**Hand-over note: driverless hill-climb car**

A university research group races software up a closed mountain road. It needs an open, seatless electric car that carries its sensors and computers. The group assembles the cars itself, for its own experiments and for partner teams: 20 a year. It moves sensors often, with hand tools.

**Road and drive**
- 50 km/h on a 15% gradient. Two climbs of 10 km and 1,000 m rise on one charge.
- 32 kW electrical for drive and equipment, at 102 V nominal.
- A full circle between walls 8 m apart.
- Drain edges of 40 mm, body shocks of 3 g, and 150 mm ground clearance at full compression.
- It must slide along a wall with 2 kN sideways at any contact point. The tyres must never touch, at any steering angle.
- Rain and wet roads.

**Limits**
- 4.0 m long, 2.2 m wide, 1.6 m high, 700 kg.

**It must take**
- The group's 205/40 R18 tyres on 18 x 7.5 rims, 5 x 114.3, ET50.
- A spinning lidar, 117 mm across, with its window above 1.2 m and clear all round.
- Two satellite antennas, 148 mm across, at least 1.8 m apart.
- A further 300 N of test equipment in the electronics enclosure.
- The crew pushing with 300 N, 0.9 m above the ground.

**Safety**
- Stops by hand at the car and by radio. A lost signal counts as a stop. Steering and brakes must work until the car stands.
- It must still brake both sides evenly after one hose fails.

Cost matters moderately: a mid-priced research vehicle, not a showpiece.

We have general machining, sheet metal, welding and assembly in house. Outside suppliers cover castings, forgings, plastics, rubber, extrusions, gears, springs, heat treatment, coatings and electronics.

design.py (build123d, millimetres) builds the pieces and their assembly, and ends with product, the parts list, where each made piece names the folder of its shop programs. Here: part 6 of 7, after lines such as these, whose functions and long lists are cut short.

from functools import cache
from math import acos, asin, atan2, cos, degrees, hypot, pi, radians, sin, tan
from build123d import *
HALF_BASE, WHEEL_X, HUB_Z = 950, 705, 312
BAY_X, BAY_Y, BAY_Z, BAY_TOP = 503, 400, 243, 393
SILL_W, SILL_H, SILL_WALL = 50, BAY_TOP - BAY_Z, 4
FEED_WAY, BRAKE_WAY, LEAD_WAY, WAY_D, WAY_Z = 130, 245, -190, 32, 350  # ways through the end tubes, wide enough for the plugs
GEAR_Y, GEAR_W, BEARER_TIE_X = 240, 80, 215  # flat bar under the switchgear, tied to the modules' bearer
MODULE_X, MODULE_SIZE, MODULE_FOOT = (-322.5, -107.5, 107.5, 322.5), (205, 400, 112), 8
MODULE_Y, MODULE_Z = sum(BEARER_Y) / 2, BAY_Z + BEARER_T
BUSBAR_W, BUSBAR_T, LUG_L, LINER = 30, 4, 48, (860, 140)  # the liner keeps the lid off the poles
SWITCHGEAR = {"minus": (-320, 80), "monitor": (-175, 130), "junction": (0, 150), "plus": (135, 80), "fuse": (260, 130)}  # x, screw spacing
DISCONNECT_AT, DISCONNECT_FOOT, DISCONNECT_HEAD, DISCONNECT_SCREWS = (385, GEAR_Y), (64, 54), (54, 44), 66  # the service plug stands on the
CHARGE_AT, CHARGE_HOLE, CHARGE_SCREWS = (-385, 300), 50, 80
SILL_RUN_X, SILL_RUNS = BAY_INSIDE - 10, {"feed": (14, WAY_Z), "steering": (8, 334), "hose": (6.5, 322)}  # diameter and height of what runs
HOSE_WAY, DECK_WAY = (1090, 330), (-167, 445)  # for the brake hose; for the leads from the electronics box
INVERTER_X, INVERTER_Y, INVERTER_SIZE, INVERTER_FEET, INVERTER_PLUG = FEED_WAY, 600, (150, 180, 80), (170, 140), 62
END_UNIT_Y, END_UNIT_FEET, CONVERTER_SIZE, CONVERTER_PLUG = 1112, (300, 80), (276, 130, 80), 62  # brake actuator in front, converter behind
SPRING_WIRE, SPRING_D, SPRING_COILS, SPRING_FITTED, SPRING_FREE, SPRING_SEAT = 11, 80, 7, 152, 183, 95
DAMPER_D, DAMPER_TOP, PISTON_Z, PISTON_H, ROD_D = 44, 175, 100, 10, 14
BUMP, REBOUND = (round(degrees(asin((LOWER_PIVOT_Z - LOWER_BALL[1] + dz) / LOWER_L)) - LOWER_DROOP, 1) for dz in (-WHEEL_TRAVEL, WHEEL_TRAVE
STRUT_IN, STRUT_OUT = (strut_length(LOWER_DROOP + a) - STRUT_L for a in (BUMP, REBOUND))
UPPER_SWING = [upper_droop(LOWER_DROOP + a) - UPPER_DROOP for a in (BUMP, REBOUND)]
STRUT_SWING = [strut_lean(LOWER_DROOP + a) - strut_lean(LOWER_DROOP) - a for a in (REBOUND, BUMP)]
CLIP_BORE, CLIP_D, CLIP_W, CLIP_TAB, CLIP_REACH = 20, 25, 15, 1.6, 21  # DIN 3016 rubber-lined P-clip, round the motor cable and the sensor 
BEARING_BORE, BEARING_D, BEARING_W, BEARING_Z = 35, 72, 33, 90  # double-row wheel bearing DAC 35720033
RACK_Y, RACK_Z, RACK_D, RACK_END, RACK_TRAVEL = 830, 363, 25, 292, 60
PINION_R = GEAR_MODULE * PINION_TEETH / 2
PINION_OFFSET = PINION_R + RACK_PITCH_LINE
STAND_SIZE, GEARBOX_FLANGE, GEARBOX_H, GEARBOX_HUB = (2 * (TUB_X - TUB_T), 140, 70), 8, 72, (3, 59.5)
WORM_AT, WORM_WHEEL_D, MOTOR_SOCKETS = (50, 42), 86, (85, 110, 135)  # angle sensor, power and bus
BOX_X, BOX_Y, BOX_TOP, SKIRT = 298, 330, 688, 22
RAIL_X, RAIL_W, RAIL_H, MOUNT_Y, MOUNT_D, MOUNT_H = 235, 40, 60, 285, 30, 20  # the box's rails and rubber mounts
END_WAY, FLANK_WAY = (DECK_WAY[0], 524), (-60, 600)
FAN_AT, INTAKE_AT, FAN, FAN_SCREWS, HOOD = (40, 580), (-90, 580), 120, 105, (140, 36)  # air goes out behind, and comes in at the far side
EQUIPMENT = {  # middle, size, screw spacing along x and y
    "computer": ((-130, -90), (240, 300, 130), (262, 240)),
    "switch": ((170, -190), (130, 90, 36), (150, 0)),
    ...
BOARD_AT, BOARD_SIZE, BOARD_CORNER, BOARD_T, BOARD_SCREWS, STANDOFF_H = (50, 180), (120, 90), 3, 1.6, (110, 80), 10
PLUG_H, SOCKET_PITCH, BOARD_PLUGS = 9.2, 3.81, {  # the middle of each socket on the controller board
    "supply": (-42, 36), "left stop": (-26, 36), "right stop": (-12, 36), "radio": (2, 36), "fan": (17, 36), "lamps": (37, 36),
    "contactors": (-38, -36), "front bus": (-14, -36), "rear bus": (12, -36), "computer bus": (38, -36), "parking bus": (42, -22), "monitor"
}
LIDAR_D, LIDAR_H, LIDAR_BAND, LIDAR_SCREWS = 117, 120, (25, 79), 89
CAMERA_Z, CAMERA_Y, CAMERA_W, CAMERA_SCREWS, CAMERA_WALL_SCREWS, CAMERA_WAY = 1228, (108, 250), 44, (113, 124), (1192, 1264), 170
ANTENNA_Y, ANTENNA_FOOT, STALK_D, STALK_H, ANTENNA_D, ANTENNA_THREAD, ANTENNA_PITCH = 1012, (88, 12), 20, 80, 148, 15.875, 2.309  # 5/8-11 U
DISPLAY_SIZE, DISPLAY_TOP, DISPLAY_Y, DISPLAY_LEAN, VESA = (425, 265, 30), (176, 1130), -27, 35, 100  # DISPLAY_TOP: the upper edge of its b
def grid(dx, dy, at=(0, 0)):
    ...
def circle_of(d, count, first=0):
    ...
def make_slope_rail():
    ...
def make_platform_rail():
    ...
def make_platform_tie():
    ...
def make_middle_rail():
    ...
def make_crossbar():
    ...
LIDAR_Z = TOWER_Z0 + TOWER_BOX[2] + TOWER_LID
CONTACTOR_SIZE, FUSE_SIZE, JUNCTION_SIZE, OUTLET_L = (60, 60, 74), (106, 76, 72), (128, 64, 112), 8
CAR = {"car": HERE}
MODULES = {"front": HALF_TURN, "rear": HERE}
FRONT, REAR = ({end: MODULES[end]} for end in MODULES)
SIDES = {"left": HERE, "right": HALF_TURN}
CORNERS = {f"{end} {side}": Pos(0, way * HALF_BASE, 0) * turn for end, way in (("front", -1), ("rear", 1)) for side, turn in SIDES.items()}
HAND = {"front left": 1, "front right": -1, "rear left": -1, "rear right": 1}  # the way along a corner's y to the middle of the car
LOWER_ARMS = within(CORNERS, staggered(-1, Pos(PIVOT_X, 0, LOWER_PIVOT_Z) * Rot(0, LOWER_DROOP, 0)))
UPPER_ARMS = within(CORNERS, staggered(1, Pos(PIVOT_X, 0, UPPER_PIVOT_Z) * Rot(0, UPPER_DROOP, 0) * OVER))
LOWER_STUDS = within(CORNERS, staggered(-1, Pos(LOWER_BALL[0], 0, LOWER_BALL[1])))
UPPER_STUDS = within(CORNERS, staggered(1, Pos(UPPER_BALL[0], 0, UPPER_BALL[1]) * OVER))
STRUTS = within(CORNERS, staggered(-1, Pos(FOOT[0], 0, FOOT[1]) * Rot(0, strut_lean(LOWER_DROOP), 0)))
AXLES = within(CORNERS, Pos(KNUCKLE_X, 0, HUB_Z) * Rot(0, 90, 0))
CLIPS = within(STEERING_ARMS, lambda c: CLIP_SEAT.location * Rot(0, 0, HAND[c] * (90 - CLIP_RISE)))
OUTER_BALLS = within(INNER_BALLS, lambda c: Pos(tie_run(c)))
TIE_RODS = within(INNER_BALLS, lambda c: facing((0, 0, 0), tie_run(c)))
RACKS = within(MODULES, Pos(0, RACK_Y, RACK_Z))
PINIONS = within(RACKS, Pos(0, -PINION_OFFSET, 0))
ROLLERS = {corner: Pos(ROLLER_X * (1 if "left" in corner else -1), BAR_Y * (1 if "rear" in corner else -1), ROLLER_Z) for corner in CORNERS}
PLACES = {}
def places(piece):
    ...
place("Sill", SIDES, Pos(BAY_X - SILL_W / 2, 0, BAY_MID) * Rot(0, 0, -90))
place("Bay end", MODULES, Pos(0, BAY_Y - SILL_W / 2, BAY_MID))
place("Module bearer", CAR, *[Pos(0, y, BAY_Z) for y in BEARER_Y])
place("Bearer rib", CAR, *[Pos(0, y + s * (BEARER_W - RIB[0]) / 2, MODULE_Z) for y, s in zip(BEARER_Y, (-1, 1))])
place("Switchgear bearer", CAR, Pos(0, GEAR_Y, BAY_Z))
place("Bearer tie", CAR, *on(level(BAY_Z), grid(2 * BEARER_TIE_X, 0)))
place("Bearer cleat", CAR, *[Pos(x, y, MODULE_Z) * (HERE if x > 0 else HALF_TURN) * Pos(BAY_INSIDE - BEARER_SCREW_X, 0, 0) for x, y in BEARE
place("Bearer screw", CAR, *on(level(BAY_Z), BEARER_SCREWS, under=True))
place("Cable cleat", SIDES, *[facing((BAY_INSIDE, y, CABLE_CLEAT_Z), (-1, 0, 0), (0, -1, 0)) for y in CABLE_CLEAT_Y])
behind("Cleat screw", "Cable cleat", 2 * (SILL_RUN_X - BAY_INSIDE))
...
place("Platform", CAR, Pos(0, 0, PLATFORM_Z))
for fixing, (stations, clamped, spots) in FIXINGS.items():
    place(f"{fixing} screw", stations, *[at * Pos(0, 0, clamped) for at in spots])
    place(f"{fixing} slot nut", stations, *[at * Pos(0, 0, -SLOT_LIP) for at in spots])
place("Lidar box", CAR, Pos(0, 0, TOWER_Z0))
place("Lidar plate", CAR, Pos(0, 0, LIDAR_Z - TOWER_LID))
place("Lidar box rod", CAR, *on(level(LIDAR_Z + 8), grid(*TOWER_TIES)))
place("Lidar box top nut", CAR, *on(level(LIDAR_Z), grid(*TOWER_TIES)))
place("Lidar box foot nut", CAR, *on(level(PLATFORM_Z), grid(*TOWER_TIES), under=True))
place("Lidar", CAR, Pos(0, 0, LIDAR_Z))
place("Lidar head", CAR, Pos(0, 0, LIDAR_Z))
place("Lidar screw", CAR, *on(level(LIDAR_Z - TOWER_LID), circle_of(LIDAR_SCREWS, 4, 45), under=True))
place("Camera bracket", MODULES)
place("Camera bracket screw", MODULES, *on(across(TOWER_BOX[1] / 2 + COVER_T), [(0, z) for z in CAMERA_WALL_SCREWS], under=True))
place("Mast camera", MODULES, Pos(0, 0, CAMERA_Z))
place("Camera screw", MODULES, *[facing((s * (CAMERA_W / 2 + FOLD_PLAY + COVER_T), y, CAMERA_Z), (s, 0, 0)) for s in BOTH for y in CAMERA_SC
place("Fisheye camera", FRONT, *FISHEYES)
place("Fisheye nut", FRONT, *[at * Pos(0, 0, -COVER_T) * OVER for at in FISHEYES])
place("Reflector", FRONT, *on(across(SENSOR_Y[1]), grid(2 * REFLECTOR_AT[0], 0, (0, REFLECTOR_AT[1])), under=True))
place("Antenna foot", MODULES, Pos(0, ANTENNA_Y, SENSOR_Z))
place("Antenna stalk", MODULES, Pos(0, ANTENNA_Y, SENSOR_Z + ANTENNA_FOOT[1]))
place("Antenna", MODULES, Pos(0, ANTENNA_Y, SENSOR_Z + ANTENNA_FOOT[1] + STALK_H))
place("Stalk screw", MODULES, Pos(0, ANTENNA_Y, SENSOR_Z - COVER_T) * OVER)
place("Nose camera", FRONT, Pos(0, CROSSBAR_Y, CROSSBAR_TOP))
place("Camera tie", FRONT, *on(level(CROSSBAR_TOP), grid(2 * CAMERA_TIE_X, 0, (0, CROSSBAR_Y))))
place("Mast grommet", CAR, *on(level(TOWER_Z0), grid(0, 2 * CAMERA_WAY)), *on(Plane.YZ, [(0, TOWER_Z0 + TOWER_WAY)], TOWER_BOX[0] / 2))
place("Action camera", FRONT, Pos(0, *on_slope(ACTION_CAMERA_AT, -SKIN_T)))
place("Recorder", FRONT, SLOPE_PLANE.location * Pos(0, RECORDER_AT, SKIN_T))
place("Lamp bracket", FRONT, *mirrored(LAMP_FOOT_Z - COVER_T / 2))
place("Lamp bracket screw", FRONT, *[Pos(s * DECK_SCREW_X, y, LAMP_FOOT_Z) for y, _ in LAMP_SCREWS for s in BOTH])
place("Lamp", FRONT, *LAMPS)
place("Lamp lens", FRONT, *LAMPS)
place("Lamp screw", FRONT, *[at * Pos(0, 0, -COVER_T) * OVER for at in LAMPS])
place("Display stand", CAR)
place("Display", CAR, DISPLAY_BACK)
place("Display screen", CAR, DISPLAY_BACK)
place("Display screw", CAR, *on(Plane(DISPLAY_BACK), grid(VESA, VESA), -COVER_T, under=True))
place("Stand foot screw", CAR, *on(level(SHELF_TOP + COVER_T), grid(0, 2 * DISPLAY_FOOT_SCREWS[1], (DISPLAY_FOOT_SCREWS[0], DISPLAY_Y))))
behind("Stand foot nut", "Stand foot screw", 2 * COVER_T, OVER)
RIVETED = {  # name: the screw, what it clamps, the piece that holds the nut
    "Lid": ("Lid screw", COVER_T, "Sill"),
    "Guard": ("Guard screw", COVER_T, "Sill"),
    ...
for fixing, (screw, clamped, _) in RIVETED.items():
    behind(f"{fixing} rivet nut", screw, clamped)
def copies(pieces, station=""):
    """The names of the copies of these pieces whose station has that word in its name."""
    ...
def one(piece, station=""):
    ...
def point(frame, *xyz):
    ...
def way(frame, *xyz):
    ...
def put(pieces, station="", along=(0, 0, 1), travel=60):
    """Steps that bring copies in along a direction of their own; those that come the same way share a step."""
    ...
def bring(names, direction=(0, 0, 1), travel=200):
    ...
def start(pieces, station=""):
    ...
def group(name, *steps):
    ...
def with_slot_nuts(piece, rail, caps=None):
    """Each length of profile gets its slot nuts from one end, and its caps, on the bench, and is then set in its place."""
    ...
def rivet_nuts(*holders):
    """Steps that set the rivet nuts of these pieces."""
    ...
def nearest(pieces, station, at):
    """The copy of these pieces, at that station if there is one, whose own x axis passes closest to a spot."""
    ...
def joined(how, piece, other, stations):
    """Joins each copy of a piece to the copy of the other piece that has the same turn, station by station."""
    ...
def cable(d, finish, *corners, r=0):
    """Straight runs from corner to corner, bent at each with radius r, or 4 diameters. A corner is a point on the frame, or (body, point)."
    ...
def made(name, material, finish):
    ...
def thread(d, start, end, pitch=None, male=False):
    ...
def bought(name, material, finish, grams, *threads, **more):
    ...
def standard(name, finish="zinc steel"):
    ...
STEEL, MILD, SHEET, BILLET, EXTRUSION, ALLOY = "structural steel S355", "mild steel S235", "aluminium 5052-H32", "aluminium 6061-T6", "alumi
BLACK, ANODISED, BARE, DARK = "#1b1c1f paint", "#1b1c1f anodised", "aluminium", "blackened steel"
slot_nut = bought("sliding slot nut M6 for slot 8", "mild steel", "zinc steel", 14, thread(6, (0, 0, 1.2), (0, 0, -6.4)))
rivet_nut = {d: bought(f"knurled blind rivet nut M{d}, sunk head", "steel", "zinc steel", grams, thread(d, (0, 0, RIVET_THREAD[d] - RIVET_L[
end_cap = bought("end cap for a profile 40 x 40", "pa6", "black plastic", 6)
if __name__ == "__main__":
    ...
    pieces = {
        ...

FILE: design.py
        "Junction box": bought("DC junction box 150 V with eight fused outlets, current sensor, precharge circuit, and two-pole auxiliary and charge relays, IP67", "pa6", "orange plastic", 1600),
        "Switchgear screw": standard("ISO4762 M5x12"),
        "Service plug": bought("manual service disconnect 630 A, touch-proof, on a foot", "pa6", "orange plastic", 620),
        "Charge socket": bought("DC charge socket 150 V 40 A with cap, touch-proof, with pilot contacts, IP67", "pa6", "black plastic", 160),
        "Flange screw": standard("ISO7380 M5x14", DARK),
        "Inverter": bought("three-phase motor inverter 96 V, 70 A, 180 A peak, cooled through its base, isolated CAN, IP67", "aluminium", BARE, 2600),
        "Converter": bought("isolated DC converter 96 V to 13.8 V, 1200 W, cooled through its base, IP67", "aluminium", BARE, 3200),
        "Brake actuator": bought("electro-hydraulic brake actuator 12 V, tandem master cylinder, 10 MPa, two pressure sensors, stop input, CAN, IP67", "aluminium", BARE, 4800),
        "Unit screw": standard("ISO7380 M6x16"),
        "Unit nut": standard("ISO7040 M6"),
        "Inverter heat sink": bought("finned heat sink 186 x 180 x 25, 0.16 K/W at 10 m/s", "aluminium", ANODISED, 780),
        "Inverter screw": standard("ISO7380 M6x20"),
        "Inverter nut": standard("ISO7040 M6"),
        "Converter heat sink": bought("finned heat sink 316 x 130 x 25, 0.13 K/W at 10 m/s", "aluminium", ANODISED, 990),
        "Converter screw": standard("ISO7380 M6x20"),
        "Converter nut": standard("ISO7040 M6"),
        # electronics box
        "Box rail": made("box_rail", MILD, BLACK),
        "Electronics box": made("electronics_box", SHEET, BLACK),
        "Box lid": made("box_lid", SHEET, BLACK),
        "Lid gasket": bought("self-adhesive sealing strip 10 x 3", "EPDM foam", "black rubber", 12),
        "Box rail screw": standard("ISO4762 M8x20", DARK),
        "Rubber mount": bought("rubber buffer mount 30 x 20 M8, two studs 20 mm", "rubber bonded to steel", "black rubber", 50, thread(8, (0, 0, 0), (0, 0, -20), male=True), thread(8, (0, 0, MOUNT_H), (0, 0, MOUNT_H + 20), male=True)),
        "Mount nut": standard("ISO7040 M8"),
        "Box lid screw": standard("ISO7380 M5x12", DARK),
        "Computer": bought("rugged GPU computer 12 V 350 W", "aluminium", "dark grey paint", 7500),
        "Ethernet switch": bought("gigabit Ethernet switch, 8 ports with PoE, 12 V 50 W", "steel", "#27457a paint", 520),
        "Navigation unit": bought("dual-antenna RTK satellite and inertial unit 12 V 5 W", "aluminium", "#a02020 paint", 420),
        "Fuse box": bought("blade fuse box, 12 ways, 100 A", "pa6", "black plastic", 300),
        "Radio stop receiver": bought("radio stop and remote control receiver 12 V with antenna socket; its contact opens on a stop and when the signal is lost", "abs", "yellow plastic", 150),
        "Backup battery": bought("AGM battery 12 V 18 Ah, 270 A, in its holder, with a 125 A terminal fuse", "lead cells in abs", "black plastic", 6500),
        "Parking brake driver": bought("parking brake driver 12 V, two H-bridges of 20 A, stop input, CAN", "aluminium", BARE, 220),
        "Equipment screw": standard("ISO4762 M5x14"),
        "Controller board": made("controller_board", "FR4", "green"),
        "Board standoff": bought("hexagon standoff M3 x 10, male and female", "brass", "brass", 2, thread(3, (0, 0, 0), (0, 0, -6), male=True), thread(3, (0, 0, STANDOFF_H), (0, 0, STANDOFF_H - 7))),
        "Board screw": standard("ISO4762 M3x6"),
        "Fan": bought("fan 120 x 25 with finger guard, 12 V 4 W", "pbt", "black plastic", 140),
        "Fan screw": standard("ISO4762 M4x35"),
        "Filter hood": bought("rain hood with filter mat for a fan of 120, IP55", "asa", "black plastic", 210, *[thread(4, (x, y, 0), (x, y, 9)) for x, y in grid(FAN_SCREWS, FAN_SCREWS)]),
        "Hood screw": standard("ISO4762 M4x10"),
        "Master switch": bought("battery master switch 24 V 125 A with removable key, for a 22 mm hole, IP65", "pa6", "black plastic", 110, thread(22, (0, 0, 0), (0, 0, 16), 1.5, male=True)),
        "Master key": bought("battery master switch 24 V 125 A with removable key, for a 22 mm hole, IP65", "pa6", "red plastic", 6),
        "Master switch nut": bought("fixing ring M22 x 1.5", "pa6", "grey plastic", 4, thread(22, (0, 0, 0), (0, 0, 6), 1.5)),
        "Stop button": bought("emergency stop switch in a flanged box, mushroom head 40, two break contacts 240 V 10 A, IP66", "pa6", "yellow plastic", 160),
        "Stop button head": bought("emergency stop switch in a flanged box, mushroom head 40, two break contacts 240 V 10 A, IP66", "pa6", "red plastic", 14),
        "Stop button screw": standard("ISO7380 M5x14", DARK),
        # cage
        "Cage post": made("cage_post", MILD, BLACK),
        "Cage rail": made("cage_rail", MILD, BLACK),
        "Cage beam": made("cage_beam", MILD, BLACK),
        "Cage knee": made("cage_knee", MILD, BLACK),
        "Side panel": made("side_panel", SHEET, BLACK),
        "Panel gusset": made("panel_gusset", SHEET, BLACK),
        "Shelf": made("shelf", SHEET, BLACK),
        "Post screw": standard("ISO4762 M8x16", DARK),
        "Gusset screw": standard("ISO7380 M5x14", DARK),
        "Shelf screw": standard("ISO7380 M5x14", DARK),
        "Keyboard": bought("wireless keyboard with hook-and-loop tape", "abs", "#c4dcd8 plastic", 480),
        "Mouse": bought("wireless mouse with hook-and-loop tape", "abs", "#d8bfae plastic", 80),
        "Keyboard strap": bought("hook-and-loop strap 40 wide", "nylon webbing", "#3a3b40 plastic", 14),
        "Radio antenna": bought("flat vehicle antenna for the radio stop, with adhesive pad, TNC, IP67", "asa", "black plastic", 320),
        # mast
        "Slope rail": made("slope_rail", EXTRUSION, ANODISED),
        "Platform rail": made("platform_rail", EXTRUSION, ANODISED),
        "Platform tie": made("platform_tie", EXTRUSION, ANODISED),
        "Middle rail": made("middle_rail", EXTRUSION, ANODISED),
        "Crossbar": made("crossbar", EXTRUSION, ANODISED),
        "Lidar box": made("lidar_box", EXTRUSION, ANODISED),
        "Top gusset": made("top_gusset", SHEET, BLACK),
        "Middle gusset": made("middle_gusset", SHEET, BLACK),
        "Mast foot": made("mast_foot", SHEET, BLACK),
        "Foot angle": made("foot_angle", SHEET, BLACK),
        "Slope plate": made("slope_plate", SHEET, BLACK),
        "Platform": made("platform", SHEET, BLACK),
        "Lidar plate": made("lidar_plate", SHEET, BLACK),
        "Camera bracket": made("camera_bracket", SHEET, BLACK),
        "Sensor bar": made("sensor_bar", SHEET, BLACK),
        "Display stand": made("display_stand", SHEET, BLACK),
        "Lamp bracket": made("lamp_bracket", SHEET, BARE),
        "Antenna foot": made("antenna_foot", BILLET, BARE),
        "Antenna stalk": made("antenna_stalk", BILLET, BARE),
        "Crossbar screw": standard("ISO4762 M6x55", DARK),
        "Crossbar washer": bought("thick washer DIN 7349, 6.4 x 17 x 3", "steel", DARK, 4.6),
        "Crossbar cap": end_cap,
        "Platform cap": end_cap,
        "Gusset to platform screw": standard("ISO7380 M6x14", DARK),
        "Gusset to platform slot nut": slot_nut,
        "Gusset to middle rail screw": standard("ISO7380 M6x14", DARK),
        "Gusset to middle rail slot nut": slot_nut,
        "Gusset to slope screw": standard("ISO7380 M6x14", DARK),
        "Gusset to slope slot nut": slot_nut,
        "Foot to slope screw": standard("ISO7380 M6x14", DARK),
        "Foot to slope slot nut": slot_nut,
        "Foot to crossbar screw": standard("ISO7380 M6x14", DARK),
        "Foot to crossbar slot nut": slot_nut,
        "Foot angle screw": standard("ISO7380 M6x14", DARK),
        "Foot angle slot nut": slot_nut,
        "Sensor bar screw": standard("ISO7380 M6x14", DARK),
        "Sensor bar slot nut": slot_nut,
        "Slope plate screw": standard("ISO7380 M6x12", DARK),
        "Slope plate slot nut": slot_nut,
        "Nose camera screw": standard("ISO7380 M6x14", DARK),
        "Nose camera slot nut": slot_nut,
        "Platform screw": standard("ISO7380 M6x14", DARK),
        "Platform slot nut": slot_nut,
        "Platform tie screw": standard("ISO7380 M6x14", DARK),
        "Platform tie slot nut": slot_nut,
        "Display stand screw": standard("ISO7380 M6x18", DARK),
        "Display stand slot nut": slot_nut,
        "Middle rail screw": standard("ISO7380 M6x12", DARK),
        "Middle rail slot nut": slot_nut,
        # sensors, lamps and display
        "Lidar": bought("spinning lidar with its scan motor, 40 lines, 117 x 120, PoE 18 W", "aluminium", "#a9adb3 paint", 1000, *[thread(5, (x, y, 0), (x, y, 10)) for x, y in circle_of(LIDAR_SCREWS, 4, 45)]),
        "Lidar head": bought("spinning lidar with its scan motor, 40 lines, 117 x 120, PoE 18 W", "optics", "#27508f plastic", 520),
        "Lidar box rod": standard("ROD M6x175", DARK),
        "Lidar box top nut": standard("ISO7040 M6", DARK),
        "Lidar box foot nut": standard("ISO7040 M6"),
        "Lidar screw": standard("ISO4762 M5x12"),
        "Camera bracket screw": standard("ISO7380 M5x14", DARK),
        "Camera screw": standard("ISO4762 M4x10"),

        "Mast camera": bought("Ethernet camera with lens and hood, PoE 3 W", "aluminium", BLACK, 320, *[thread(4, (s * CAMERA_W / 2, y, 0), (s * (CAMERA_W / 2 - 9), y, 0)) for s in BOTH for y in CAMERA_SCREWS]),
        "Fisheye camera": bought("fisheye camera with M16 neck, PoE 2 W", "aluminium", BLACK, 210, thread(16, (0, 0, 0), (0, 0, -14), 1.5, male=True)),
        "Fisheye nut": standard("ISO4035 M16x1.5"),
        "Nose camera": bought("wide-angle road camera with foot, PoE 4 W", "aluminium", BLACK, 450),
        "Camera tie": bought("cable tie 4.8 x 200", "pa6", "white plastic", 1.3, flexible=True),
        "Action camera": bought("action camera on an adhesive mount", "abs", "#25262a plastic", 210),
        "Recorder": bought("lap timer and data recorder with adhesive pad", "abs", "black plastic", 130),
        "Reflector": bought("self-adhesive red reflector 78 x 26", "acrylic", "#d8402f plastic", 7),
        "Antenna": bought("satellite survey antenna 148, 5/8-11 UNC", "asa", "#e6e7df plastic", 380, thread(ANTENNA_THREAD, (0, 0, 0), (0, 0, 18), ANTENNA_PITCH)),
        "Stalk screw": standard("ISO4762 M8x30"),
        "Lamp": bought("blue LED spot lamp 62, 12 V 10 W", "aluminium", BLACK, 190, thread(6, (0, 0, 0), (0, 0, 12))),
        "Lamp lens": bought("blue LED spot lamp 62, 12 V 10 W", "polycarbonate", "#1420f0 plastic", 20),
        "Lamp bracket screw": standard("ISO7380 M5x16"),
        "Lamp screw": standard("ISO4762 M6x12"),
        "Display": bought("touch display 17.3 inch, VESA 100, USB-C 20 W", "aluminium", "#2a2c31 paint", 2700, *[thread(4, (x, y, 0), (x, y, 9)) for x, y in grid(VESA, VESA)]),
        "Display screen": bought("touch display 17.3 inch, VESA 100, USB-C 20 W", "glass", "#b9c2d4 plastic", 340),
        "Display screw": standard("ISO4762 M4x10"),
        "Stand foot screw": standard("ISO7380 M5x14", DARK),
        "Stand foot nut": standard("ISO7040 M5"),
        # rivet nuts
        "Deck rivet nut": rivet_nut[5],
        "Rear deck rivet nut": rivet_nut[5],
        "Lamp bracket rivet nut": rivet_nut[5],
        "Panel rivet nut": rivet_nut[5],
        "Flange rivet nut": rivet_nut[5],
        "Equipment rivet nut": rivet_nut[5],
        "Box lid rivet nut": rivet_nut[5],
        "Camera bracket rivet nut": rivet_nut[5],
        "Gusset rivet nut": rivet_nut[5],
        "Shelf rivet nut": rivet_nut[5],
        "Cleat rivet nut": rivet_nut[5],
        "Stop button rivet nut": rivet_nut[5],
        "Lid rivet nut": rivet_nut[6],
        "Guard rivet nut": rivet_nut[6],
        "Guard end rivet nut": rivet_nut[6],
        "Post rivet nut": rivet_nut[8],
        "Box rail rivet nut": rivet_nut[8],
        "Housing rivet nut": rivet_nut[8],
        "Support rivet nut": rivet_nut[8],
        "Mount rivet nut": rivet_nut[8],
    }

    UP, DOWN, OUT, BACK = (0, 0, 1), (0, 0, -1), (1, 0, 0), (0, 1, 0)
    bodies, joints, loops, couples, stops, springs, drives = {"frame": []}, [], [], [], [], [], []
    RACK_TURN = degrees(RACK_TRAVEL / PINION_R)
    for end, rack in RACKS.items():
        bodies[f"{end} pinion"] = copies("Pinion, Pinion key, Pinion head bearing inner, Steering motor output, Pinion washer, Pinion screw", end)
        bodies[f"{end} rack"] = copies("Rack, Inner joint", end)
        joints += [{"name": f"{end} steering", "type": "hinge", "on": "frame", "moves": f"{end} pinion", "at": point(PINIONS[end]), "axis": UP, "range": [-RACK_TURN, RACK_TURN]},
                   {"name": f"{end} rack", "type": "slide", "on": "frame", "moves": f"{end} rack", "at": point(rack), "axis": way(rack, -1, 0, 0), "range": [-RACK_TRAVEL, RACK_TRAVEL]}]
        couples += [{"follows": f"{end} rack", "drive": f"{end} steering", "ratio": radians(PINION_R), "between": [one("Rack", end), one("Pinion", end)]}]
        drives += [{"joint": f"{end} steering", "by": copies("Steering motor, Steering motor output", end), "rated": 80, "peak": 110, "speed": 360, "brake": True}]  # 2.4 N m at 3000 rpm, 50:1, 67%; the drive limits the peak
    # The ball joints swing 33 degrees each way, and the linkage uses 31 of them; they stand here without a range of their own
    for c, corner in CORNERS.items():
        arm_axis, strut, ties = way(corner, *BACK), STRUTS[c], TIE_RODS[c]
        bodies[f"{c} lower arm"] = copies("Lower arm, Lower bush, Lower ball joint, Lower ball joint screw, Damper foot bolt, Damper foot nut", c)
        bodies[f"{c} upper arm"] = copies("Upper arm, Upper bush, Upper ball joint, Upper ball joint screw", c)
        bodies[f"{c} knuckle"] = copies("Knuckle, Right knuckle, Lower ball stud, Lower pinch bolt, Lower ball nut, Upper ball stud, Upper pinch bolt, Upper ball nut, Steering arm, Steering arm screw, Tie rod stud, "
                                        "Tie rod nut, Spindle, Spindle screw, Brake dowel, Stator carrier, Stator, End winding, Stator screw, Encoder reader, Reader screw, Wheel bearing inner, Axle nut, Stator dowel, "
                                        "Cable bung, Cable clip, Clip screw, Caliper bracket, Front caliper, Rear caliper, Caliper screw", c)
        bodies[f"{c} wheel"] = copies("Hub, Motor drum, Drum screw, Drum dowel, Motor cover, Magnet ring, Ring pin, Brake disc, Wheel bearing outer, Bearing circlip, Encoder ring, Motor seal, Cover ring, Cover screw, "
                                      "Disc screw, Wheel stud, Wheel nut, Rim, Tyre, Tyre valve", c)
        bodies[f"{c} tie rod"] = copies("Tie rod, Tie rod boot, Tie rod jam nut, Tie rod end", c)
        bodies[f"{c} damper"] = copies("Damper body, Spring seat", c)
        bodies[f"{c} damper rod"] = copies("Damper rod, Bump rubber", c)
        bodies[f"{c} roller"] = copies("Roller", c)
        joints += [{"name": f"{c} suspension", "type": "hinge", "on": "frame", "moves": f"{c} lower arm", "at": point(LOWER_ARMS[c]), "axis": arm_axis, "range": [BUMP, REBOUND]},
                   {"name": f"{c} upper arm", "type": "hinge", "on": "frame", "moves": f"{c} upper arm", "at": point(UPPER_ARMS[c]), "axis": arm_axis, "range": UPPER_SWING},
                   {"name": f"{c} kingpin", "type": "ball", "on": f"{c} lower arm", "moves": f"{c} knuckle", "at": point(LOWER_STUDS[c]), "axis": UP},
                   {"name": f"{c} tie rod", "type": "ball", "on": f"{c.split()[0]} rack", "moves": f"{c} tie rod", "at": point(ties), "axis": way(ties, *UP)},
                   {"name": f"{c} damper", "type": "hinge", "on": f"{c} lower arm", "moves": f"{c} damper", "at": point(strut), "axis": arm_axis, "range": STRUT_SWING},
                   {"name": f"{c} damper rod", "type": "slide", "on": f"{c} damper", "moves": f"{c} damper rod", "at": point(strut, 0, 0, PISTON_Z), "axis": way(strut, *UP), "range": [STRUT_IN, STRUT_OUT]},
                   {"name": f"{c} wheel", "type": "hinge", "on": f"{c} knuckle", "moves": f"{c} wheel", "at": point(AXLES[c], 0, 0, BEARING_Z + BEARING_W / 2), "axis": OUT},
                   {"name": f"{c} roller", "type": "hinge", "on": "frame", "moves": f"{c} roller", "at": point(ROLLERS[c]), "axis": UP}]
        loops += [{"between": [f"{c} upper arm", f"{c} knuckle"], "type": "ball", "at": point(UPPER_STUDS[c]), "axis": UP},
                  {"between": [f"{c} tie rod", f"{c} knuckle"], "type": "ball", "at": point(OUTER_BALLS[c]), "axis": UP},
                  {"between": [f"{c} damper rod", "frame"], "at": point(STRUT_HEADS[c]), "axis": arm_axis}]
        stops += [{"joint": f"{c} suspension", "at": angle, "between": copies("Damper rod, Damper body", c)} for angle in (BUMP, REBOUND)]
        springs += [{"copy": one("Road spring", c), "from": [f"{c} damper", point(strut, 0, 0, SPRING_SEAT)], "to": [f"{c} damper rod", point(strut, 0, 0, SPRING_SEAT + SPRING_FITTED)]}]
        drives += [{"joint": f"{c} wheel", "by": copies("Stator, Magnet ring", c), "rated": 120, "peak": 300, "speed": 3030, "brake": True}]  # the brake is the disc and its caliper
    bodies["lidar head"] = copies("Lidar head")
    joints += [{"name": "lidar scan", "type": "hinge", "on": "frame", "moves": "lidar head", "at": [0, 0, LIDAR_Z + sum(LIDAR_BAND) / 2], "axis": UP}]
    drives += [{"joint": "lidar scan", "by": copies("Lidar, Lidar head"), "rated": 0.02, "peak": 0.05, "speed": 7200}]

    # All welds are MIG fillets, made in a jig before coating; the bearers' ribs are stitched from both sides, 30 every 150.
    # Every screw that has no lock nut goes in with medium thread locker; wheel nuts and pole screws go in dry, to torque.
    # The bay's lid and floor guard lie on beads of non-setting sealant, which also stops up the grommets round their cables and the corners of the electronics box; bay and tubs drain downward.
    # Inverters, converter and their heat sinks lie on the tub's floor with thermal paste. Sealant and paste are not drawn
    joins = [[a, b, "weld"] for a in copies("Bay end") for b in copies("Sill")] + joined("weld", "Bearer cleat", "Sill", [""]) + joined("weld", "Bearer rib", "Module bearer", CAR)
    joins += [[tie, bar, "weld"] for tie in copies("Bearer tie") for bar in ("Module bearer-2", "Switchgear bearer-1")]
    joins += joined("weld", "Pivot lug", "Pivot bar", CORNERS) + [[lug, copies("Pivot bar", c)[1], "weld"] for c in CORNERS for lug in copies("Damper lug", c)]
    joins += [j for piece in ("Bay end", "End plate", "Tower tube", "Steering stand", "Side stub", "Pivot bar", "Damper lug") for j in joined("weld", piece, "Tub", MODULES)]
    # A housing stop is welded at both ends and along its outer edge, with a throat of 3; the edge toward the housing stays free. Retaining compound keeps the shim on it
    joins += joined("weld", "Housing stop", "Steering stand", MODULES) + joined("glue", "Housing shim", "Housing stop", MODULES)
    joins += joined("weld", "Tip plate", "Fork web", MODULES) + joined("weld", "Fork cheek", "Fork web", MODULES) + joined("weld", "Cage knee", "Cage post", SIDES)
    joins += [[rail, post, "weld"] for side in SIDES for rail in copies("Cage rail", side) for post in copies("Cage post", side)]
    joins += [[one("Cage beam", end), f"Cage post-{k}", "weld"] for end, posts in (("front", (2, 3)), ("rear", (1, 4))) for k in posts]
    for piece, other in (("Lower bush", "Lower arm"), ("Upper bush", "Upper arm"), ("Wheel bearing outer", "Hub"), ("Motor seal", "Motor cover"), ("Tyre", "Rim"), ("Tyre valve", "Rim"), ("Tie rod boot", "Tie rod"),
                         ("Stator dowel", "Spindle"), ("Brake dowel", "Spindle"), ("Cable bung", "Spindle"), ("Wheel stud", "Hub"), ("Drum dowel", "Hub"), ("Ring pin", "Motor drum")):
        joins += joined("press", piece, other, CORNERS)
    for piece, other in (("Stator", "Stator carrier"), ("Magnet ring", "Motor drum"), ("Encoder ring", "Hub")):
        joins += joined("glue", piece, other, CORNERS)  # toughened retaining compound
    joins += joined("clamp", "Lower ball stud, Upper ball stud", "Knuckle, Right knuckle", CORNERS)
    for piece, other in (("Rack tube", "Steering housing"), ("Rack bush", "Rack tube"), ("Rack wiper", "Rack tube"), ("Pinion foot bearing outer", "Steering housing"), ("Pinion head bearing inner", "Pinion"),
                         ("Rack sleeve", "Rack tube"), ("Crossbar cap", "Crossbar")):
        joins += joined("press", piece, other, MODULES)
    joins += joined("snap", "Bearing circlip", "Hub", CORNERS) + joined("snap", "Tub grommet", "Tub", MODULES) + joined("snap", "Hose grommet", "Tub", MODULES)
    joins += joined("snap", "Deck grommet", "Deck", MODULES) + joined("snap", "Box grommet", "Electronics box", CAR) + joined("snap", "Bay grommet", "Bay end", MODULES)
    joins += joined("snap", "Rack sleeve", "Tub", MODULES) + joined("snap", "Stop grommet", "Electronics box", CAR) + joined("press", "Platform cap", "Platform rail", SIDES) + joined("tie", "Camera tie", "Crossbar", FRONT)
    for boots, poles in (("Busbar boot", LINKS), ("Lug boot", [[pole] for pole in LUGS])):
        joins += [[boot, f"Pole screw-{POLES.index(pole) + 1}", "press"] for boot, under in zip(copies(boots), poles) for pole in under]
    joins += [[a, b, "snap"] for a, b in zip(copies("Mast grommet"), ("Platform-1", "Platform-1", "Lidar box-1"))]
    for fixing, (_, _, holders) in RIVETED.items():
        joins += [[nut, nearest(holders, station, at), "crimp"] for nut, (station, at) in zip(copies(f"{fixing} rivet nut"), PLACES[f"{fixing} rivet nut"])]
    joins += [[a, b, "glue"] for pieces_on, b in (("Reflector", "Sensor bar-1"), ("Action camera, Recorder", "Slope plate-1"), ("Lid liner", "Bay lid-1"), ("Lid gasket", "Box lid-1"), ("Radio antenna", "Shelf-2")) for a in copies(pieces_on)]  # adhesive pads and tape
    joins += [[a, "Shelf-1", "glue"] for a in copies("Keyboard, Mouse, Keyboard strap")]  # they sit on hook-and-loop tape, and come off by hand

    def corner_steps(c):
        """On the bench: the hub motor with its brake and knuckle, both arms, and the strut."""
        out = way(CORNERS[c], *OUT)
        inward = [-v for v in out]
        steps = group(f"{c} stator", start("Stator carrier", c), bring(copies("Stator, End winding", c), inward, 70), put("Encoder reader", c), put("Reader screw", c))
        steps += group(f"{c} drum", start("Hub", c), put("Wheel stud", c), put("Drum dowel", c), put("Wheel bearing inner, Wheel bearing outer", c, DOWN), put("Bearing circlip", c, DOWN), put("Motor drum", c, DOWN, 80),
                       put("Drum screw", c, travel=90), put("Encoder ring", c, DOWN), put("Magnet ring", c, DOWN, 70), put("Ring pin", c, travel=20))
        steps += group(f"{c} cover", start("Motor cover", c), put("Motor seal", c, DOWN), put("Cover ring", c, travel=20))
        for height, arm, stud in (("Lower", LOWER_ARMS[c], LOWER_STUDS[c]), ("Upper", UPPER_ARMS[c], UPPER_STUDS[c])):
            steps += group(f"{c} {height} arm", start(f"{height} arm", c), put(f"{height} bush, {height} bush sleeve", c),
                           [{"put": copies(f"{height} ball joint, {height} ball stud", c), "path": [[25 * v for v in way(arm, *DOWN)], [110 * v for v in way(stud, *DOWN)]]}], put(f"{height} ball joint screw", c))
        steps += group(f"{c} strut", start("Damper body, Damper rod, Bump rubber", c), put("Road spring", c, DOWN, 280), put("Spring seat", c, DOWN, 130))
        return steps + group(f"{c} motor", start("Spindle", c), put("Stator dowel", c), put("Brake dowel, Cable bung", c, DOWN), bring([f"@{c} stator"], out, 110), put("Stator screw", c, travel=90),
                             bring([f"@{c} drum"], out, 120), put("Axle nut", c), bring([f"@{c} cover"], inward, 90), put("Cover screw", c), put("Brake disc", c, DOWN), put("Disc screw", c),
                             put("Caliper bracket", c, DOWN), put("Front caliper, Rear caliper", c, BACK, 120), put("Caliper screw", c), bring(copies("Knuckle, Right knuckle", c), inward, 60),
                             put("Spindle screw", c, travel=120), bring(copies("Steering arm", c), inward, 110), put("Steering arm screw", c, travel=120), put("Cable clip", c), put("Clip screw", c))

    def hanging_steps(c):
        """On the car, one link at a time: the inner joint is screwed into the rack by its hexagon while its rod is free to turn."""
        out, rod = way(CORNERS[c], *OUT), way(TIE_RODS[c], *UP)
        pivots = lambda first: [step for piece, travel in (("Pivot washer", 20), ("Pivot bolt", 95), ("Pivot nut", 22.5)) for name, at in zip(copies(piece), places(piece))
                                if name in copies(piece, c)[first:first + 2] for step in bring([name], way(at, *UP), travel)]
        steps = bring(copies("Inner joint, Tie rod", c), out, 60) + bring(copies("Tie rod boot", c), rod, 220)
        steps += bring(copies("Tie rod jam nut", c), rod, 60) + bring(copies("Tie rod end, Tie rod stud", c), rod, 60) + bring([f"@{c} Lower arm"], DOWN, 120) + pivots(0)
        steps += bring([f"@{c} strut"], way(STRUTS[c], *OUT), 150) + put("Damper head bolt", c, travel=58) + put("Damper head nut", c, travel=25) + put("Damper foot bolt", c, travel=90) + put("Damper foot nut", c, travel=25)
        steps += [{"put": [f"@{c} motor"], "path": [[0, 0, 45], [250 * v for v in out]]}] + put("Lower pinch bolt", c, travel=200) + put("Lower ball nut", c, travel=200) + put("Tie rod nut", c, travel=22)
        return steps + bring([f"@{c} Upper arm"], UP, 120) + pivots(2) + put("Upper pinch bolt", c, travel=200) + put("Upper ball nut", c, travel=200)

    def steering_steps(end):
        """The housing goes into the tub first, and the rack through the tub's side. Each bearing is pressed on the bench, by its tight ring; the pinion then slips in."""
        steps = group(f"{end} steering", start("Steering housing", end), put("Rack tube", end), put("Rack bush", end), put("Rack wiper", end), put("Rack support", end, OUT), put("Pinion foot bearing inner, Pinion foot bearing outer", end, travel=90))
        steps += group(f"{end} pinion", start("Pinion", end), put("Pinion head bearing inner, Pinion head bearing outer", end, travel=90), put("Pinion key", end, travel=20))
        steps += bring([f"@{end} steering"], UP, 260) + put("Housing shim", end, BACK, 120) + put("Support screw", end, travel=200) + put("Rack", end, OUT, 600) + bring([f"@{end} pinion"], UP, 230)
        steps += [{"put": copies(piece, end), "path": [point(MODULES[end], 0, out, 0), [0, 0, 250]]} for piece, out in (("Yoke", 40), ("Yoke spring", 32), ("Yoke plug", 25))]
        steps += put("Steering motor, Steering motor output", end, travel=160) + put("Housing screw", end, travel=200) + put("Pinion washer", end, travel=100)
        return steps + put("Pinion screw", end, travel=100) + put("Angle sensor", end, travel=100) + put("Angle sensor screw", end, travel=100)

    frame_steps = group("frame", [{"put": ["Sill-1"]}], bring(copies("Bay end"), (-1, 0, 0), 100), bring(["Sill-2"], (-1, 0, 0), 100), put("Bearer cleat", along=DOWN),
                        put("Tub", along=BACK, travel=100), put("Steering stand", along=BACK, travel=480), put("Housing stop"), put("Tower tube", along=BACK, travel=300), put("End plate", along=BACK), put("Pivot bar", along=OUT), put("Pivot lug", along=OUT),
                        put("Damper lug", along=OUT), put("Side stub"), rivet_nuts("Sill", "Bay end", "Tub", "End plate", "Steering stand"))
    cage_steps = group("cage", [{"put": ["Cage post-1"]}], bring(copies("Cage rail", "left"), OUT), bring(["Cage post-2"], OUT), bring(copies("Cage beam"), UP),
                       bring(copies("Cage post", "right"), (-1, 0, 0)), bring(copies("Cage rail", "right"), (-1, 0, 0)), put("Cage knee", along=BACK), rivet_nuts("Cage post", "Cage beam"))
    box_steps = group("box", start("Electronics box"), rivet_nuts("Electronics box"), put("Box grommet, Stop grommet", travel=20), put("Filter hood"), put("Hood screw"), put("Fan"), put("Fan screw"),
                      put("Master switch, Master key", along=DOWN), put("Master switch nut"), put(", ".join(UNITS), travel=230),
                      put("Equipment screw", travel=230), put("Board standoff", travel=230), put("Controller board", travel=230), put("Board screw", travel=230))
    fork_steps = [step for k in range(1, 5) for step in group(f"fork {k}", [{"put": [f"Fork web-{k}"]}], bring([f"Fork cheek-{2 * k - 1}", f"Fork cheek-{2 * k}"], BACK, 120),
                                                            bring([f"Tip plate-{k}"], way(places("Tip plate")[k - 1], -1, 0, 0), 60))]
    box_steps += group("box lid", start("Box lid"), put("Lid gasket", along=DOWN))
    # The tray is wired on the bench with the service plug pulled, which leaves two halves of 51 V. All that joins it to the car ends in a plug, which is reached from below before the floor guard goes on.
    battery_steps = group("bearer 1", [{"put": ["Module bearer-1"]}], bring(["Bearer rib-1"], UP, 60))
    battery_steps += group("bearer 2", [{"put": ["Module bearer-2"]}], bring(["Bearer rib-2"], UP, 60), put("Bearer tie", along=BACK), put("Switchgear bearer", along=BACK))
    battery_steps += group("battery", [{"put": ["@bearer 2"]}], put("Contactor, Battery monitor, Junction box, Main fuse, Service plug"), put("Switchgear screw", travel=220), put("Battery module"), bring(["@bearer 1"], DOWN, 60),
                           put("Module screw", travel=130), put("Busbar, Cable lug"), put("Pole screw"), put("Busbar boot, Lug boot"))
    lid_steps = group("bay lid", start("Bay lid"), rivet_nuts("Bay lid"), put("Lid liner", along=DOWN), put("Charge socket"), put("Flange screw"))
    lid_steps += [step for end in MODULES for step in group(f"{end} panel", start("Service panel", end), put("Panel lock", end), put("Lock nut", end), put("Lock cam", end, DOWN), put("Lock screw", end))]

    lid_steps += [step for k in (1, 2) for step in group(f"lamp {k}", [{"put": [f"Lamp bracket-{k}"]}], bring([f"Lamp-{k}", f"Lamp lens-{k}"]), bring([f"Lamp screw-{k}"], DOWN))]

    def from_inside(nuts):
        """Nuts behind the end plates go in from above, past the tub's lips."""
        return [{"put": copies(nuts, end)[2 * k:2 * k + 2], "path": [point(turn, 0, -15, 0), point(turn, -60 * s, 0, 0), [0, 0, 300]]} for end, turn in MODULES.items() for k, s in enumerate(BOTH)]

    order = frame_steps + cage_steps + fork_steps + box_steps + battery_steps + lid_steps + [step for c in CORNERS for step in corner_steps(c)]
    order += [step for c in CORNERS for step in group(f"{c} wheel", start("Rim", c), put("Tyre valve", c, DOWN), put("Tyre", c, travel=240))]
    order += [{"put": ["@frame"]}] + put("Tub grommet, Hose grommet", travel=20) + put("Bay grommet") + put("Cable cleat") + put("Cleat screw") + put("Inverter, Brake actuator, Converter", travel=320)
    order += put("Inverter heat sink, Converter heat sink", along=DOWN) + put("Unit screw, Inverter screw, Converter screw") + put("Unit nut, Inverter nut, Converter nut", travel=320)
    order += [step for end in MODULES for step in steering_steps(end)] + put("Rack sleeve", travel=120)
    order += [step for c in CORNERS for step in hanging_steps(c)]
    order += bring(["@battery"], DOWN, 230) + put("Bearer screw") + bring(["@bay lid"]) + put("Lid screw") + put("Floor guard", along=DOWN) + put("Guard screw, Guard end screw")
    order += put("Left bumper block, Right bumper block", along=BACK) + put("Block bolt", travel=130) + from_inside("Block nut") + put("Stay foot", along=BACK) + put("Stay foot screw", travel=25) + from_inside("Stay foot nut")
    order += put("Inner stay, Outer stay") + put("Centre plate", along=DOWN) + put("Bumper bar") + put("Bar spacer") + put("Stay root screw") + put("Stay hanger", along=DOWN)
    order += [step for k in range(1, 5) for step in bring([f"@fork {k}"], way(places("Fork web")[k - 1], *OUT), 80)] + put("Bar screw") + put("Bar nut", travel=20)
    order += put("Lower stay") + put("Lower stay spacer") + put("Lower stay screw")
    order += [{"put": [name], "path": [[20 * v for v in way(at, *UP)], [150 if at.position.X > 0 else -150, 0, 0]]} for name, at in zip(copies("Lower stay nut"), places("Lower stay nut"))]
    order += [step for c in CORNERS for step in bring(copies("Roller, Roller sleeve", c), way(CORNERS[c], *OUT), 120)] + put("Roller bolt", travel=110) + put("Roller nut", travel=30)
    order += put("Deck") + put("Deck grommet", travel=20) + put("Deck screw, Rear deck screw") + bring(["@lamp 1", "@lamp 2"], UP, 60) + put("Lamp bracket screw")
    order += [{"put": [f"@{end} panel"], "path": [[0, 0, -20], point(turn, 0, 30, 0)]} for end, turn in MODULES.items()] + put("Panel screw", travel=20)
    order += put("Box rail") + put("Box rail screw", travel=90) + rivet_nuts("Box rail") + put("Rubber mount") + bring(["@box"]) + put("Mount nut", travel=230) + bring(["@box lid"]) + put("Box lid screw")
    order += bring(["@cage"], UP, 600) + put("Post screw") + put("Side panel") + put("Panel gusset") + put("Gusset screw") + put("Shelf") + put("Shelf screw") + put("Keyboard, Mouse, Radio antenna") + put("Keyboard strap")
    order += put("Stop button, Stop button head") + put("Stop button screw", travel=80)
    order += with_slot_nuts("Crossbar", make_crossbar()) + put("Crossbar cap, Crossbar washer", travel=20) + put("Crossbar screw", travel=70) + with_slot_nuts("Middle rail", make_middle_rail()) + put("Middle rail screw", travel=70)
    order += with_slot_nuts("Slope rail", make_slope_rail())
    order += put("Mast foot", along=BACK, travel=130) + put("Foot to crossbar screw") + put("Foot to slope screw", travel=30) + put("Foot angle", along=BACK) + put("Foot angle screw", travel=30)
    order += [step for piece in ("Middle gusset", "Top gusset") for k, at in enumerate(places(piece)) for step in bring([f"{piece}-{k + 1}"], way(at, 1 - 2 * (k % 2), 0, 0), 30)]
    order += put("Gusset to middle rail screw", travel=30) + put("Gusset to slope screw", travel=30)
    order += with_slot_nuts("Platform tie", make_platform_tie()) + with_slot_nuts("Platform rail", make_platform_rail(), "Platform cap") + put("Gusset to platform screw", travel=30)
    order += put("Platform") + put("Platform screw, Platform tie screw") + put("Slope plate") + put("Slope plate screw") + put("Action camera") + put("Recorder") + put("Nose camera") + put("Nose camera screw", travel=90)
    order += [{"put": copies("Camera tie"), "in_place": "tied"}]
    for end in MODULES:
        order += group(f"{end} sensor bar", start("Sensor bar", end), put("Fisheye camera", end), put("Fisheye nut", end, travel=25), put("Reflector", end), put("Antenna foot", end), put("Antenna stalk", end), put("Stalk screw", end), put("Antenna", end))
    order += bring([f"@{end} sensor bar" for end in MODULES]) + put("Sensor bar screw", travel=20)
    order += group("lidar", start("Lidar plate"), put("Lidar, Lidar head"), put("Lidar screw")) + put("Lidar box") + rivet_nuts("Lidar box") + put("Mast grommet", travel=20) + bring(["@lidar"]) + put("Lidar box rod", travel=180) + put("Lidar box foot nut", travel=50) + put("Lidar box top nut")
    order += put("Camera bracket", along=BACK) + put("Camera bracket screw") + put("Mast camera", along=BACK) + put("Camera screw")
    order += group("display", start("Display stand"), put("Display, Display screen"), put("Display screw")) + bring(["@display"]) + put("Display stand screw") + put("Stand foot screw")
    order += [{"put": [name], "path": [[0, 0, -100], [0, s * 700, 0]]} for name, s in zip(copies("Stand foot nut"), (-1, 1))]
    order += [step for c in CORNERS for step in bring([f"@{c} wheel"], way(CORNERS[c], *OUT), 260)] + put("Wheel nut", travel=70)

    # Rails
    #   102 V, 314 A (760 A for 10 s): two modules, service plug, two modules; cables of 70 mm2 in silicone. The rail floats; the cables' screens bond every case to the frame, and the monitor watches the insulation.
    #     Traction: 500 A fuse (it bears 760 A for minutes), a contactor in each pole, junction box, four fused inverters (70 A, 180 A peak; 2 x 10 mm2, silicone).
    #     Auxiliary: 63 A fuse, taken off ahead of the contactors (10 mm2), and a two-pole relay in the junction box, which the monitor closes while the master switch is on or a charger is plugged in.
    #       From its fused outlets: two steering drives (8 A, 12 A peak; 2 x 2.5 mm2), the converter (13 A; 2 x 2.5 mm2), the precharge circuit, and the charge socket (30 A; 2 x 6 mm2 and two pilot cores).
    #       The socket is dead until the charger's pilot has woken the monitor, which then closes the charge relay and forbids driving; so a car with a flat 12 V battery charges too.
    #   13.8 V, 85 A: converter (two cores of 16 mm2) to the backup battery, and from there through the master switch to the fuse box. From there: computer 26 A, brake actuator 30 A, parking brake
    #     driver 2 x 15 A at a standstill, controller board 4 A, switch, navigation unit and radio receiver 5 A together. The backup battery alone carries all 95 A for four minutes.
    #     Lidar and cameras are fed over their Ethernet leads, the display over USB-C.
    #   5 V, 0.2 A: on the controller board; each inverter and steering drive feeds its own sensors.
    # Drivers and inputs
    #   Bus: five cores, for CAN high and low, ground, 12 V and the stop loop's RUN; all that lies on 102 V has an isolated port, fed from these cores.
    #     Each module's bus runs from the board through both inverters to the steering drive, and in front on to the brake actuator. Battery monitor and parking brake driver have a socket each.
    #   Hub motors: one inverter each, by the orange cable and three phase leads; encoder, Hall sensors and thermistor return by the thin black lead.
    #   Steering motors: the drive in each case, which also lifts its brake; its angle sensor plugs into it. Without power the brake shuts, and holds the rack.
    #   Brakes: the actuator feeds four calipers by hoses, in one circuit for each axle; the parking brake driver runs the motors of the rear calipers.
    #   Stop: both buttons and the radio receiver's contact lie in series and make RUN, which feeds the contactors' coils. When RUN falls the hub motors are cut off, the actuator brakes by its stop input
    #     (as it does when the bus falls silent), and the parking brakes follow. Converter and steering stay alive while the car slows; 10 s after RUN has fallen the steering drives shut their brakes and switch off.
    #   The board's outputs switch the contactors, the lamps and the fan. The monitor reads the junction box's current sensor and the charge pilot, and works its relays and precharge, by one lead.
    #   Lidar and cameras: Ethernet switch. Satellite antennas: navigation unit. Radio antenna: stop receiver. Display, action camera and recorder: computer.
    # Outside the bay, cables and hoses are tied to the frame every 200 mm and at each grommet; the ties and the small plugs are not drawn
    # From the tub's grommet to the clip on the steering arm, motor cable and sensor lead arch free
    ORANGE, RUBBER = "#d8622a plastic", "black rubber"
    PLUG_Z, CONVERTER_Z, OVER_RACK = TUB_FLOOR + INVERTER_PLUG, TUB_FLOOR + CONVERTER_PLUG, RACK_Z + 35
    PATCH_Z, (STEERING_Z, HOSE_Z) = BOX_FLOOR + 192, (SILL_RUNS[run][1] for run in ("steering", "hose"))
    INBOARD_PLUG, OUTBOARD_PLUG = INVERTER_Y - INVERTER_SIZE[1] / 2 - 10, INVERTER_Y + INVERTER_SIZE[1] / 2 + 10
    MOTOR_Y, MOTOR_Z = RACK_Y - PINION_OFFSET + WORM_AT[0] - 50, RACK_Z + GEARBOX_Z + WORM_AT[1]
    BUNDLE = [(0, 0), *circle_of(19.4, 8)]  # the places side by side in a grommet

    def in_module(end, *points):
        return [point(MODULES[end], *p) for p in points]

    def in_corner(c, *points, body=None):
        """Points given as for the rear left corner; with a body, they move with it."""
        points = [point(CORNERS[c], x, HAND[c] * (HALF_BASE - y), z) for x, y, z in points]
        return [(f"{c} {body}", p) for p in points] if body else points

    def in_motor(c, *points):
        return [(f"{c} knuckle", point(AXLES[c], *p)) for p in points]

    def through_clip(c, d, side):
        """Down through the clip on the steering arm, on the side of its loop toward the screw (-1) or away from it (1)."""
        return [(f"{c} knuckle", point(CLIPS[c], CLIP_REACH + side * (CLIP_BORE - d) / 2, HAND[c] * y, CLIP_D / 2)) for y in (-30, 40)]

    def along_sill(side, z, behind, ahead, x):
        """From behind the modules, through the cleats on a sill, to before the way at x in the bay's front end."""
        return [(side * SILL_RUN_X, behind, z), (side * SILL_RUN_X, ahead, z), (x, ahead, z)]

    def plug(unit, k=0):
        """From a socket in the electronics box up to where the leads cross over."""
        if unit in BOARD_PLUGS:
            x, y, z = BOARD_AT[0] + BOARD_PLUGS[unit][0] + 2 * SOCKET_PITCH * k, BOARD_AT[1] + BOARD_PLUGS[unit][1], BOX_FLOOR + STANDOFF_H + BOARD_T + PLUG_H
            return [(x, y, z), (x, y, PATCH_Z)]
        (x, y), (_, deep, high), _ = EQUIPMENT[unit]
        if unit == "computer":
            return [(x + 20 * k, y + deep / 2 + 10, BOX_FLOOR + 70), (x + 20 * k, y + deep / 2 + 45, BOX_FLOOR + 70), (x + 20 * k, y + deep / 2 + 45, PATCH_Z)]
        return [(x + 9 * k, y, BOX_FLOOR + high + 8), (x + 9 * k, y, PATCH_Z)]

    def out_of_box(end, k, down_to=None):
        """Out through the grommet in the box's end, and on down through the deck's."""
        (x, z), (dx, dz) = END_WAY, BUNDLE[k]
        inside, outside = BOX_Y - 70 + dz, DECK_WAY[1] + dz if down_to else BOX_Y + 45
        return in_module(end, (x + dx, inside, PATCH_Z), (x + dx, inside, z + dz), (x + dx, outside, z + dz), *[(x + dx, outside, down_to)] * bool(down_to))

    def out_of_flank(k):
        (y, z), (dy, dz) = FLANK_WAY, BUNDLE[k]
        return [(BOX_X - 45, y + dy, z + dz), (BOX_X + 45 - dz, y + dy, z + dz), (BOX_X + 40 - dz, y + dy - 40, BOX_TOP + 15 - dz)]

    def to_caliper(c, x, dy, boss):
        """A free arch from the grommet to a 45 degree fitting on the caliper, long enough for full lock at full droop"""
        return [*in_corner(c, (245, HOSE_WAY[0] + dy, HOSE_WAY[1]), (335, HOSE_WAY[0] + dy, HOSE_WAY[1]), (415, 1100 + dy, 455), (490, 1090 + dy, 465)), *in_corner(c, (x, 1070, HUB_Z + 38), (x, 1070, HUB_Z + boss / 2), body="knuckle")]

    # battery bay
    (minus, _), (monitor, _), _, (plus, _), (fuse, _) = SWITCHGEAR.values()
    LUG_Z, STUD_Z, AUXILIARY_Z, SIDE_OUTLET, END_OUTLET = POLE_Z + 8, MODULE_Z + 60, MODULE_Z + 30, JUNCTION_SIZE[0] / 2 + OUTLET_L, JUNCTION_SIZE[1] / 2 + OUTLET_L
    junction, contactor, holder, disconnect = JUNCTION_SIZE[0] / 2, CONTACTOR_SIZE[0] / 2, FUSE_SIZE[0] / 2, DISCONNECT_AT[0] - DISCONNECT_FOOT[0] / 2
    cables = [cable(15, ORANGE, point(lug, 0, LUG_L, 8), (x, y, LUG_Z), (x, y, MODULE_Z + top) if top else (disconnect, y, LUG_Z))
              for lug, (x, y), top in zip(places("Cable lug"), LUGS.values(), (CONTACTOR_SIZE[2], 0, 0, FUSE_SIZE[2]))]
    cables += [cable(15, ORANGE, (a, GEAR_Y, STUD_Z), (b, GEAR_Y, STUD_Z)) for a, b in ((fuse - holder, plus + contactor), (plus - contactor, junction), (minus + contactor, -junction))]
    cables += [
        cable(7, ORANGE, *[(x, GEAR_Y - y, AUXILIARY_Z) for x, y in ((fuse - holder, 24), (fuse - holder - 15, 24), (plus + 35, 38), (plus - 35, 38), (junction + 15, 22), (junction, 22))]),
        cable(7, ORANGE, *[(x, GEAR_Y - y, STUD_Z) for x, y in ((minus - 15, 24), (minus - 15, 54), (minus + 70, 54), (monitor, 22), (-junction, 22))]),
        cable(6, RUBBER, (monitor + 54, GEAR_Y + 20, AUXILIARY_Z), (-junction, GEAR_Y + 20, AUXILIARY_Z)),
        cable(10, ORANGE, (CHARGE_AT[0] + 24, CHARGE_AT[1], LUG_Z), (CHARGE_AT[0] + 70, CHARGE_AT[1], LUG_Z), (-120, 325, LUG_Z), (-40, 325, WAY_Z), (-40, GEAR_Y + END_OUTLET, WAY_Z)),
        cable(8, ORANGE, (-4.5, GEAR_Y + END_OUTLET, WAY_Z), (-4.5, 690, WAY_Z), (-75, 745, OVER_RACK), (-75, 900, OVER_RACK), (-100, 985, CONVERTER_Z), (-100, END_UNIT_Y - 77, CONVERTER_Z)),
    ]
    for k, x in enumerate(MODULE_X):
        tap, pin = (x + 40, MODULE_Y + MODULE_SIZE[1] / 2 + 7, MODULE_Z + 68), (monitor - 30 + 15 * k, GEAR_Y - 47, MODULE_Z + 20)
        cables += [cable(5, ORANGE, tap, (tap[0], 146, tap[2]), (pin[0], 172 - 3 * k, pin[2]), pin)]
    for k, unit, n, ends in ((2, "contactors", -0.5, [(minus, 305, 285), (minus, GEAR_Y + contactor, 285)]), (3, "contactors", 0.5, [(-100, 312, 300), (plus, 312, 285), (plus, GEAR_Y + contactor, 285)]),
                             (4, "monitor", 0, [(monitor, 310, 275), (monitor, GEAR_Y + 38, 275)])):
        x, z = LEAD_WAY + 6 * (k - 3), WAY_Z + 5 * (k - 3)
        cables += [cable(4, RUBBER, *plug(unit, n), *out_of_box("rear", k, z), (x, BAY_Y + 18, z), (x, BAY_Y - SILL_W - 20, z), *ends)]

    # axle modules
    for end in MODULES:
        angle, power, bus = [[(x, MOTOR_Y - 40, MOTOR_Z), (x, MOTOR_Y, MOTOR_Z)] for x in MOTOR_SOCKETS]
        feed = [(4.5, GEAR_Y + END_OUTLET, WAY_Z)] if end == "rear" else [(0, GEAR_Y - END_OUTLET, STEERING_Z), (0, 150, STEERING_Z), *along_sill(-1, STEERING_Z, 150, -302, -80), (-4.5, -302, WAY_Z)]
        sensor_y, sensor_z = RACK_Y - PINION_OFFSET, RACK_Z + GEARBOX_Z + GEARBOX_H + 7
        cables += [
            cable(8, ORANGE, *feed, *in_module(end, (4.5, 650, WAY_Z), *power)),
            cable(4, RUBBER, *in_module(end, (14, sensor_y - 14, sensor_z), (50, sensor_y - 36, sensor_z - 2), *angle)),
            cable(6, RUBBER, *plug(f"{end} bus"), *out_of_box(end, 5, PLUG_Z), *in_module(end, (-INVERTER_X - 45, INBOARD_PLUG - 25, PLUG_Z), (-INVERTER_X - 45, INBOARD_PLUG, PLUG_Z))),
            cable(6, RUBBER, *in_module(end, *[(s * (INVERTER_X - 45), INBOARD_PLUG - back, PLUG_Z) for s, back in ((-1, 0), (-1, 30), (1, 30), (1, 0))])),
            cable(6, RUBBER, *in_module(end, (INVERTER_X + 45, INBOARD_PLUG, PLUG_Z), (INVERTER_X + 45, INBOARD_PLUG - 30, PLUG_Z), (INVERTER_X + 45, INBOARD_PLUG - 30, 360), (160, 660, 370), *bus)),
        ]
    for n, k, x in ((-4, 0, 4.5), (-3, 6, -4.5)):
        run = [(x - 200, 560, 335), (x - 200, 740, 335), (x - 185, 800, OVER_RACK - 3), (x - 185, 900 - x, OVER_RACK - 3), (100 + x, 945 - x, 330), (100 + x, 990, CONVERTER_Z), (100 + x, END_UNIT_Y - 77, CONVERTER_Z)]
        cables += [cable(8, RUBBER, *plug("backup", n), *out_of_box("rear", k, 335), *run)]
    brake_socket = lambda x: [(x, 990 - x, TUB_FLOOR + 80), (x, END_UNIT_Y - 62, TUB_FLOOR + 80)]
    bus_x, over_motor = MOTOR_SOCKETS[2] + 5, MOTOR_Z + 47
    cables += [
        cable(9, RUBBER, *plug("fuses", -3.5), *out_of_box("front", 0, 335), *in_module("front", (-200, 560, 335), (-200, 740, 335), (-185, 800, OVER_RACK - 3), (-185, 900, OVER_RACK - 3), *brake_socket(-5))),
        cable(5, RUBBER, *in_module("front", (bus_x, MOTOR_Y, MOTOR_Z), (bus_x, MOTOR_Y - 30, MOTOR_Z), (bus_x, MOTOR_Y - 14, over_motor), (120, 890, over_motor), (60, 905, 400), *brake_socket(5))),
    ]
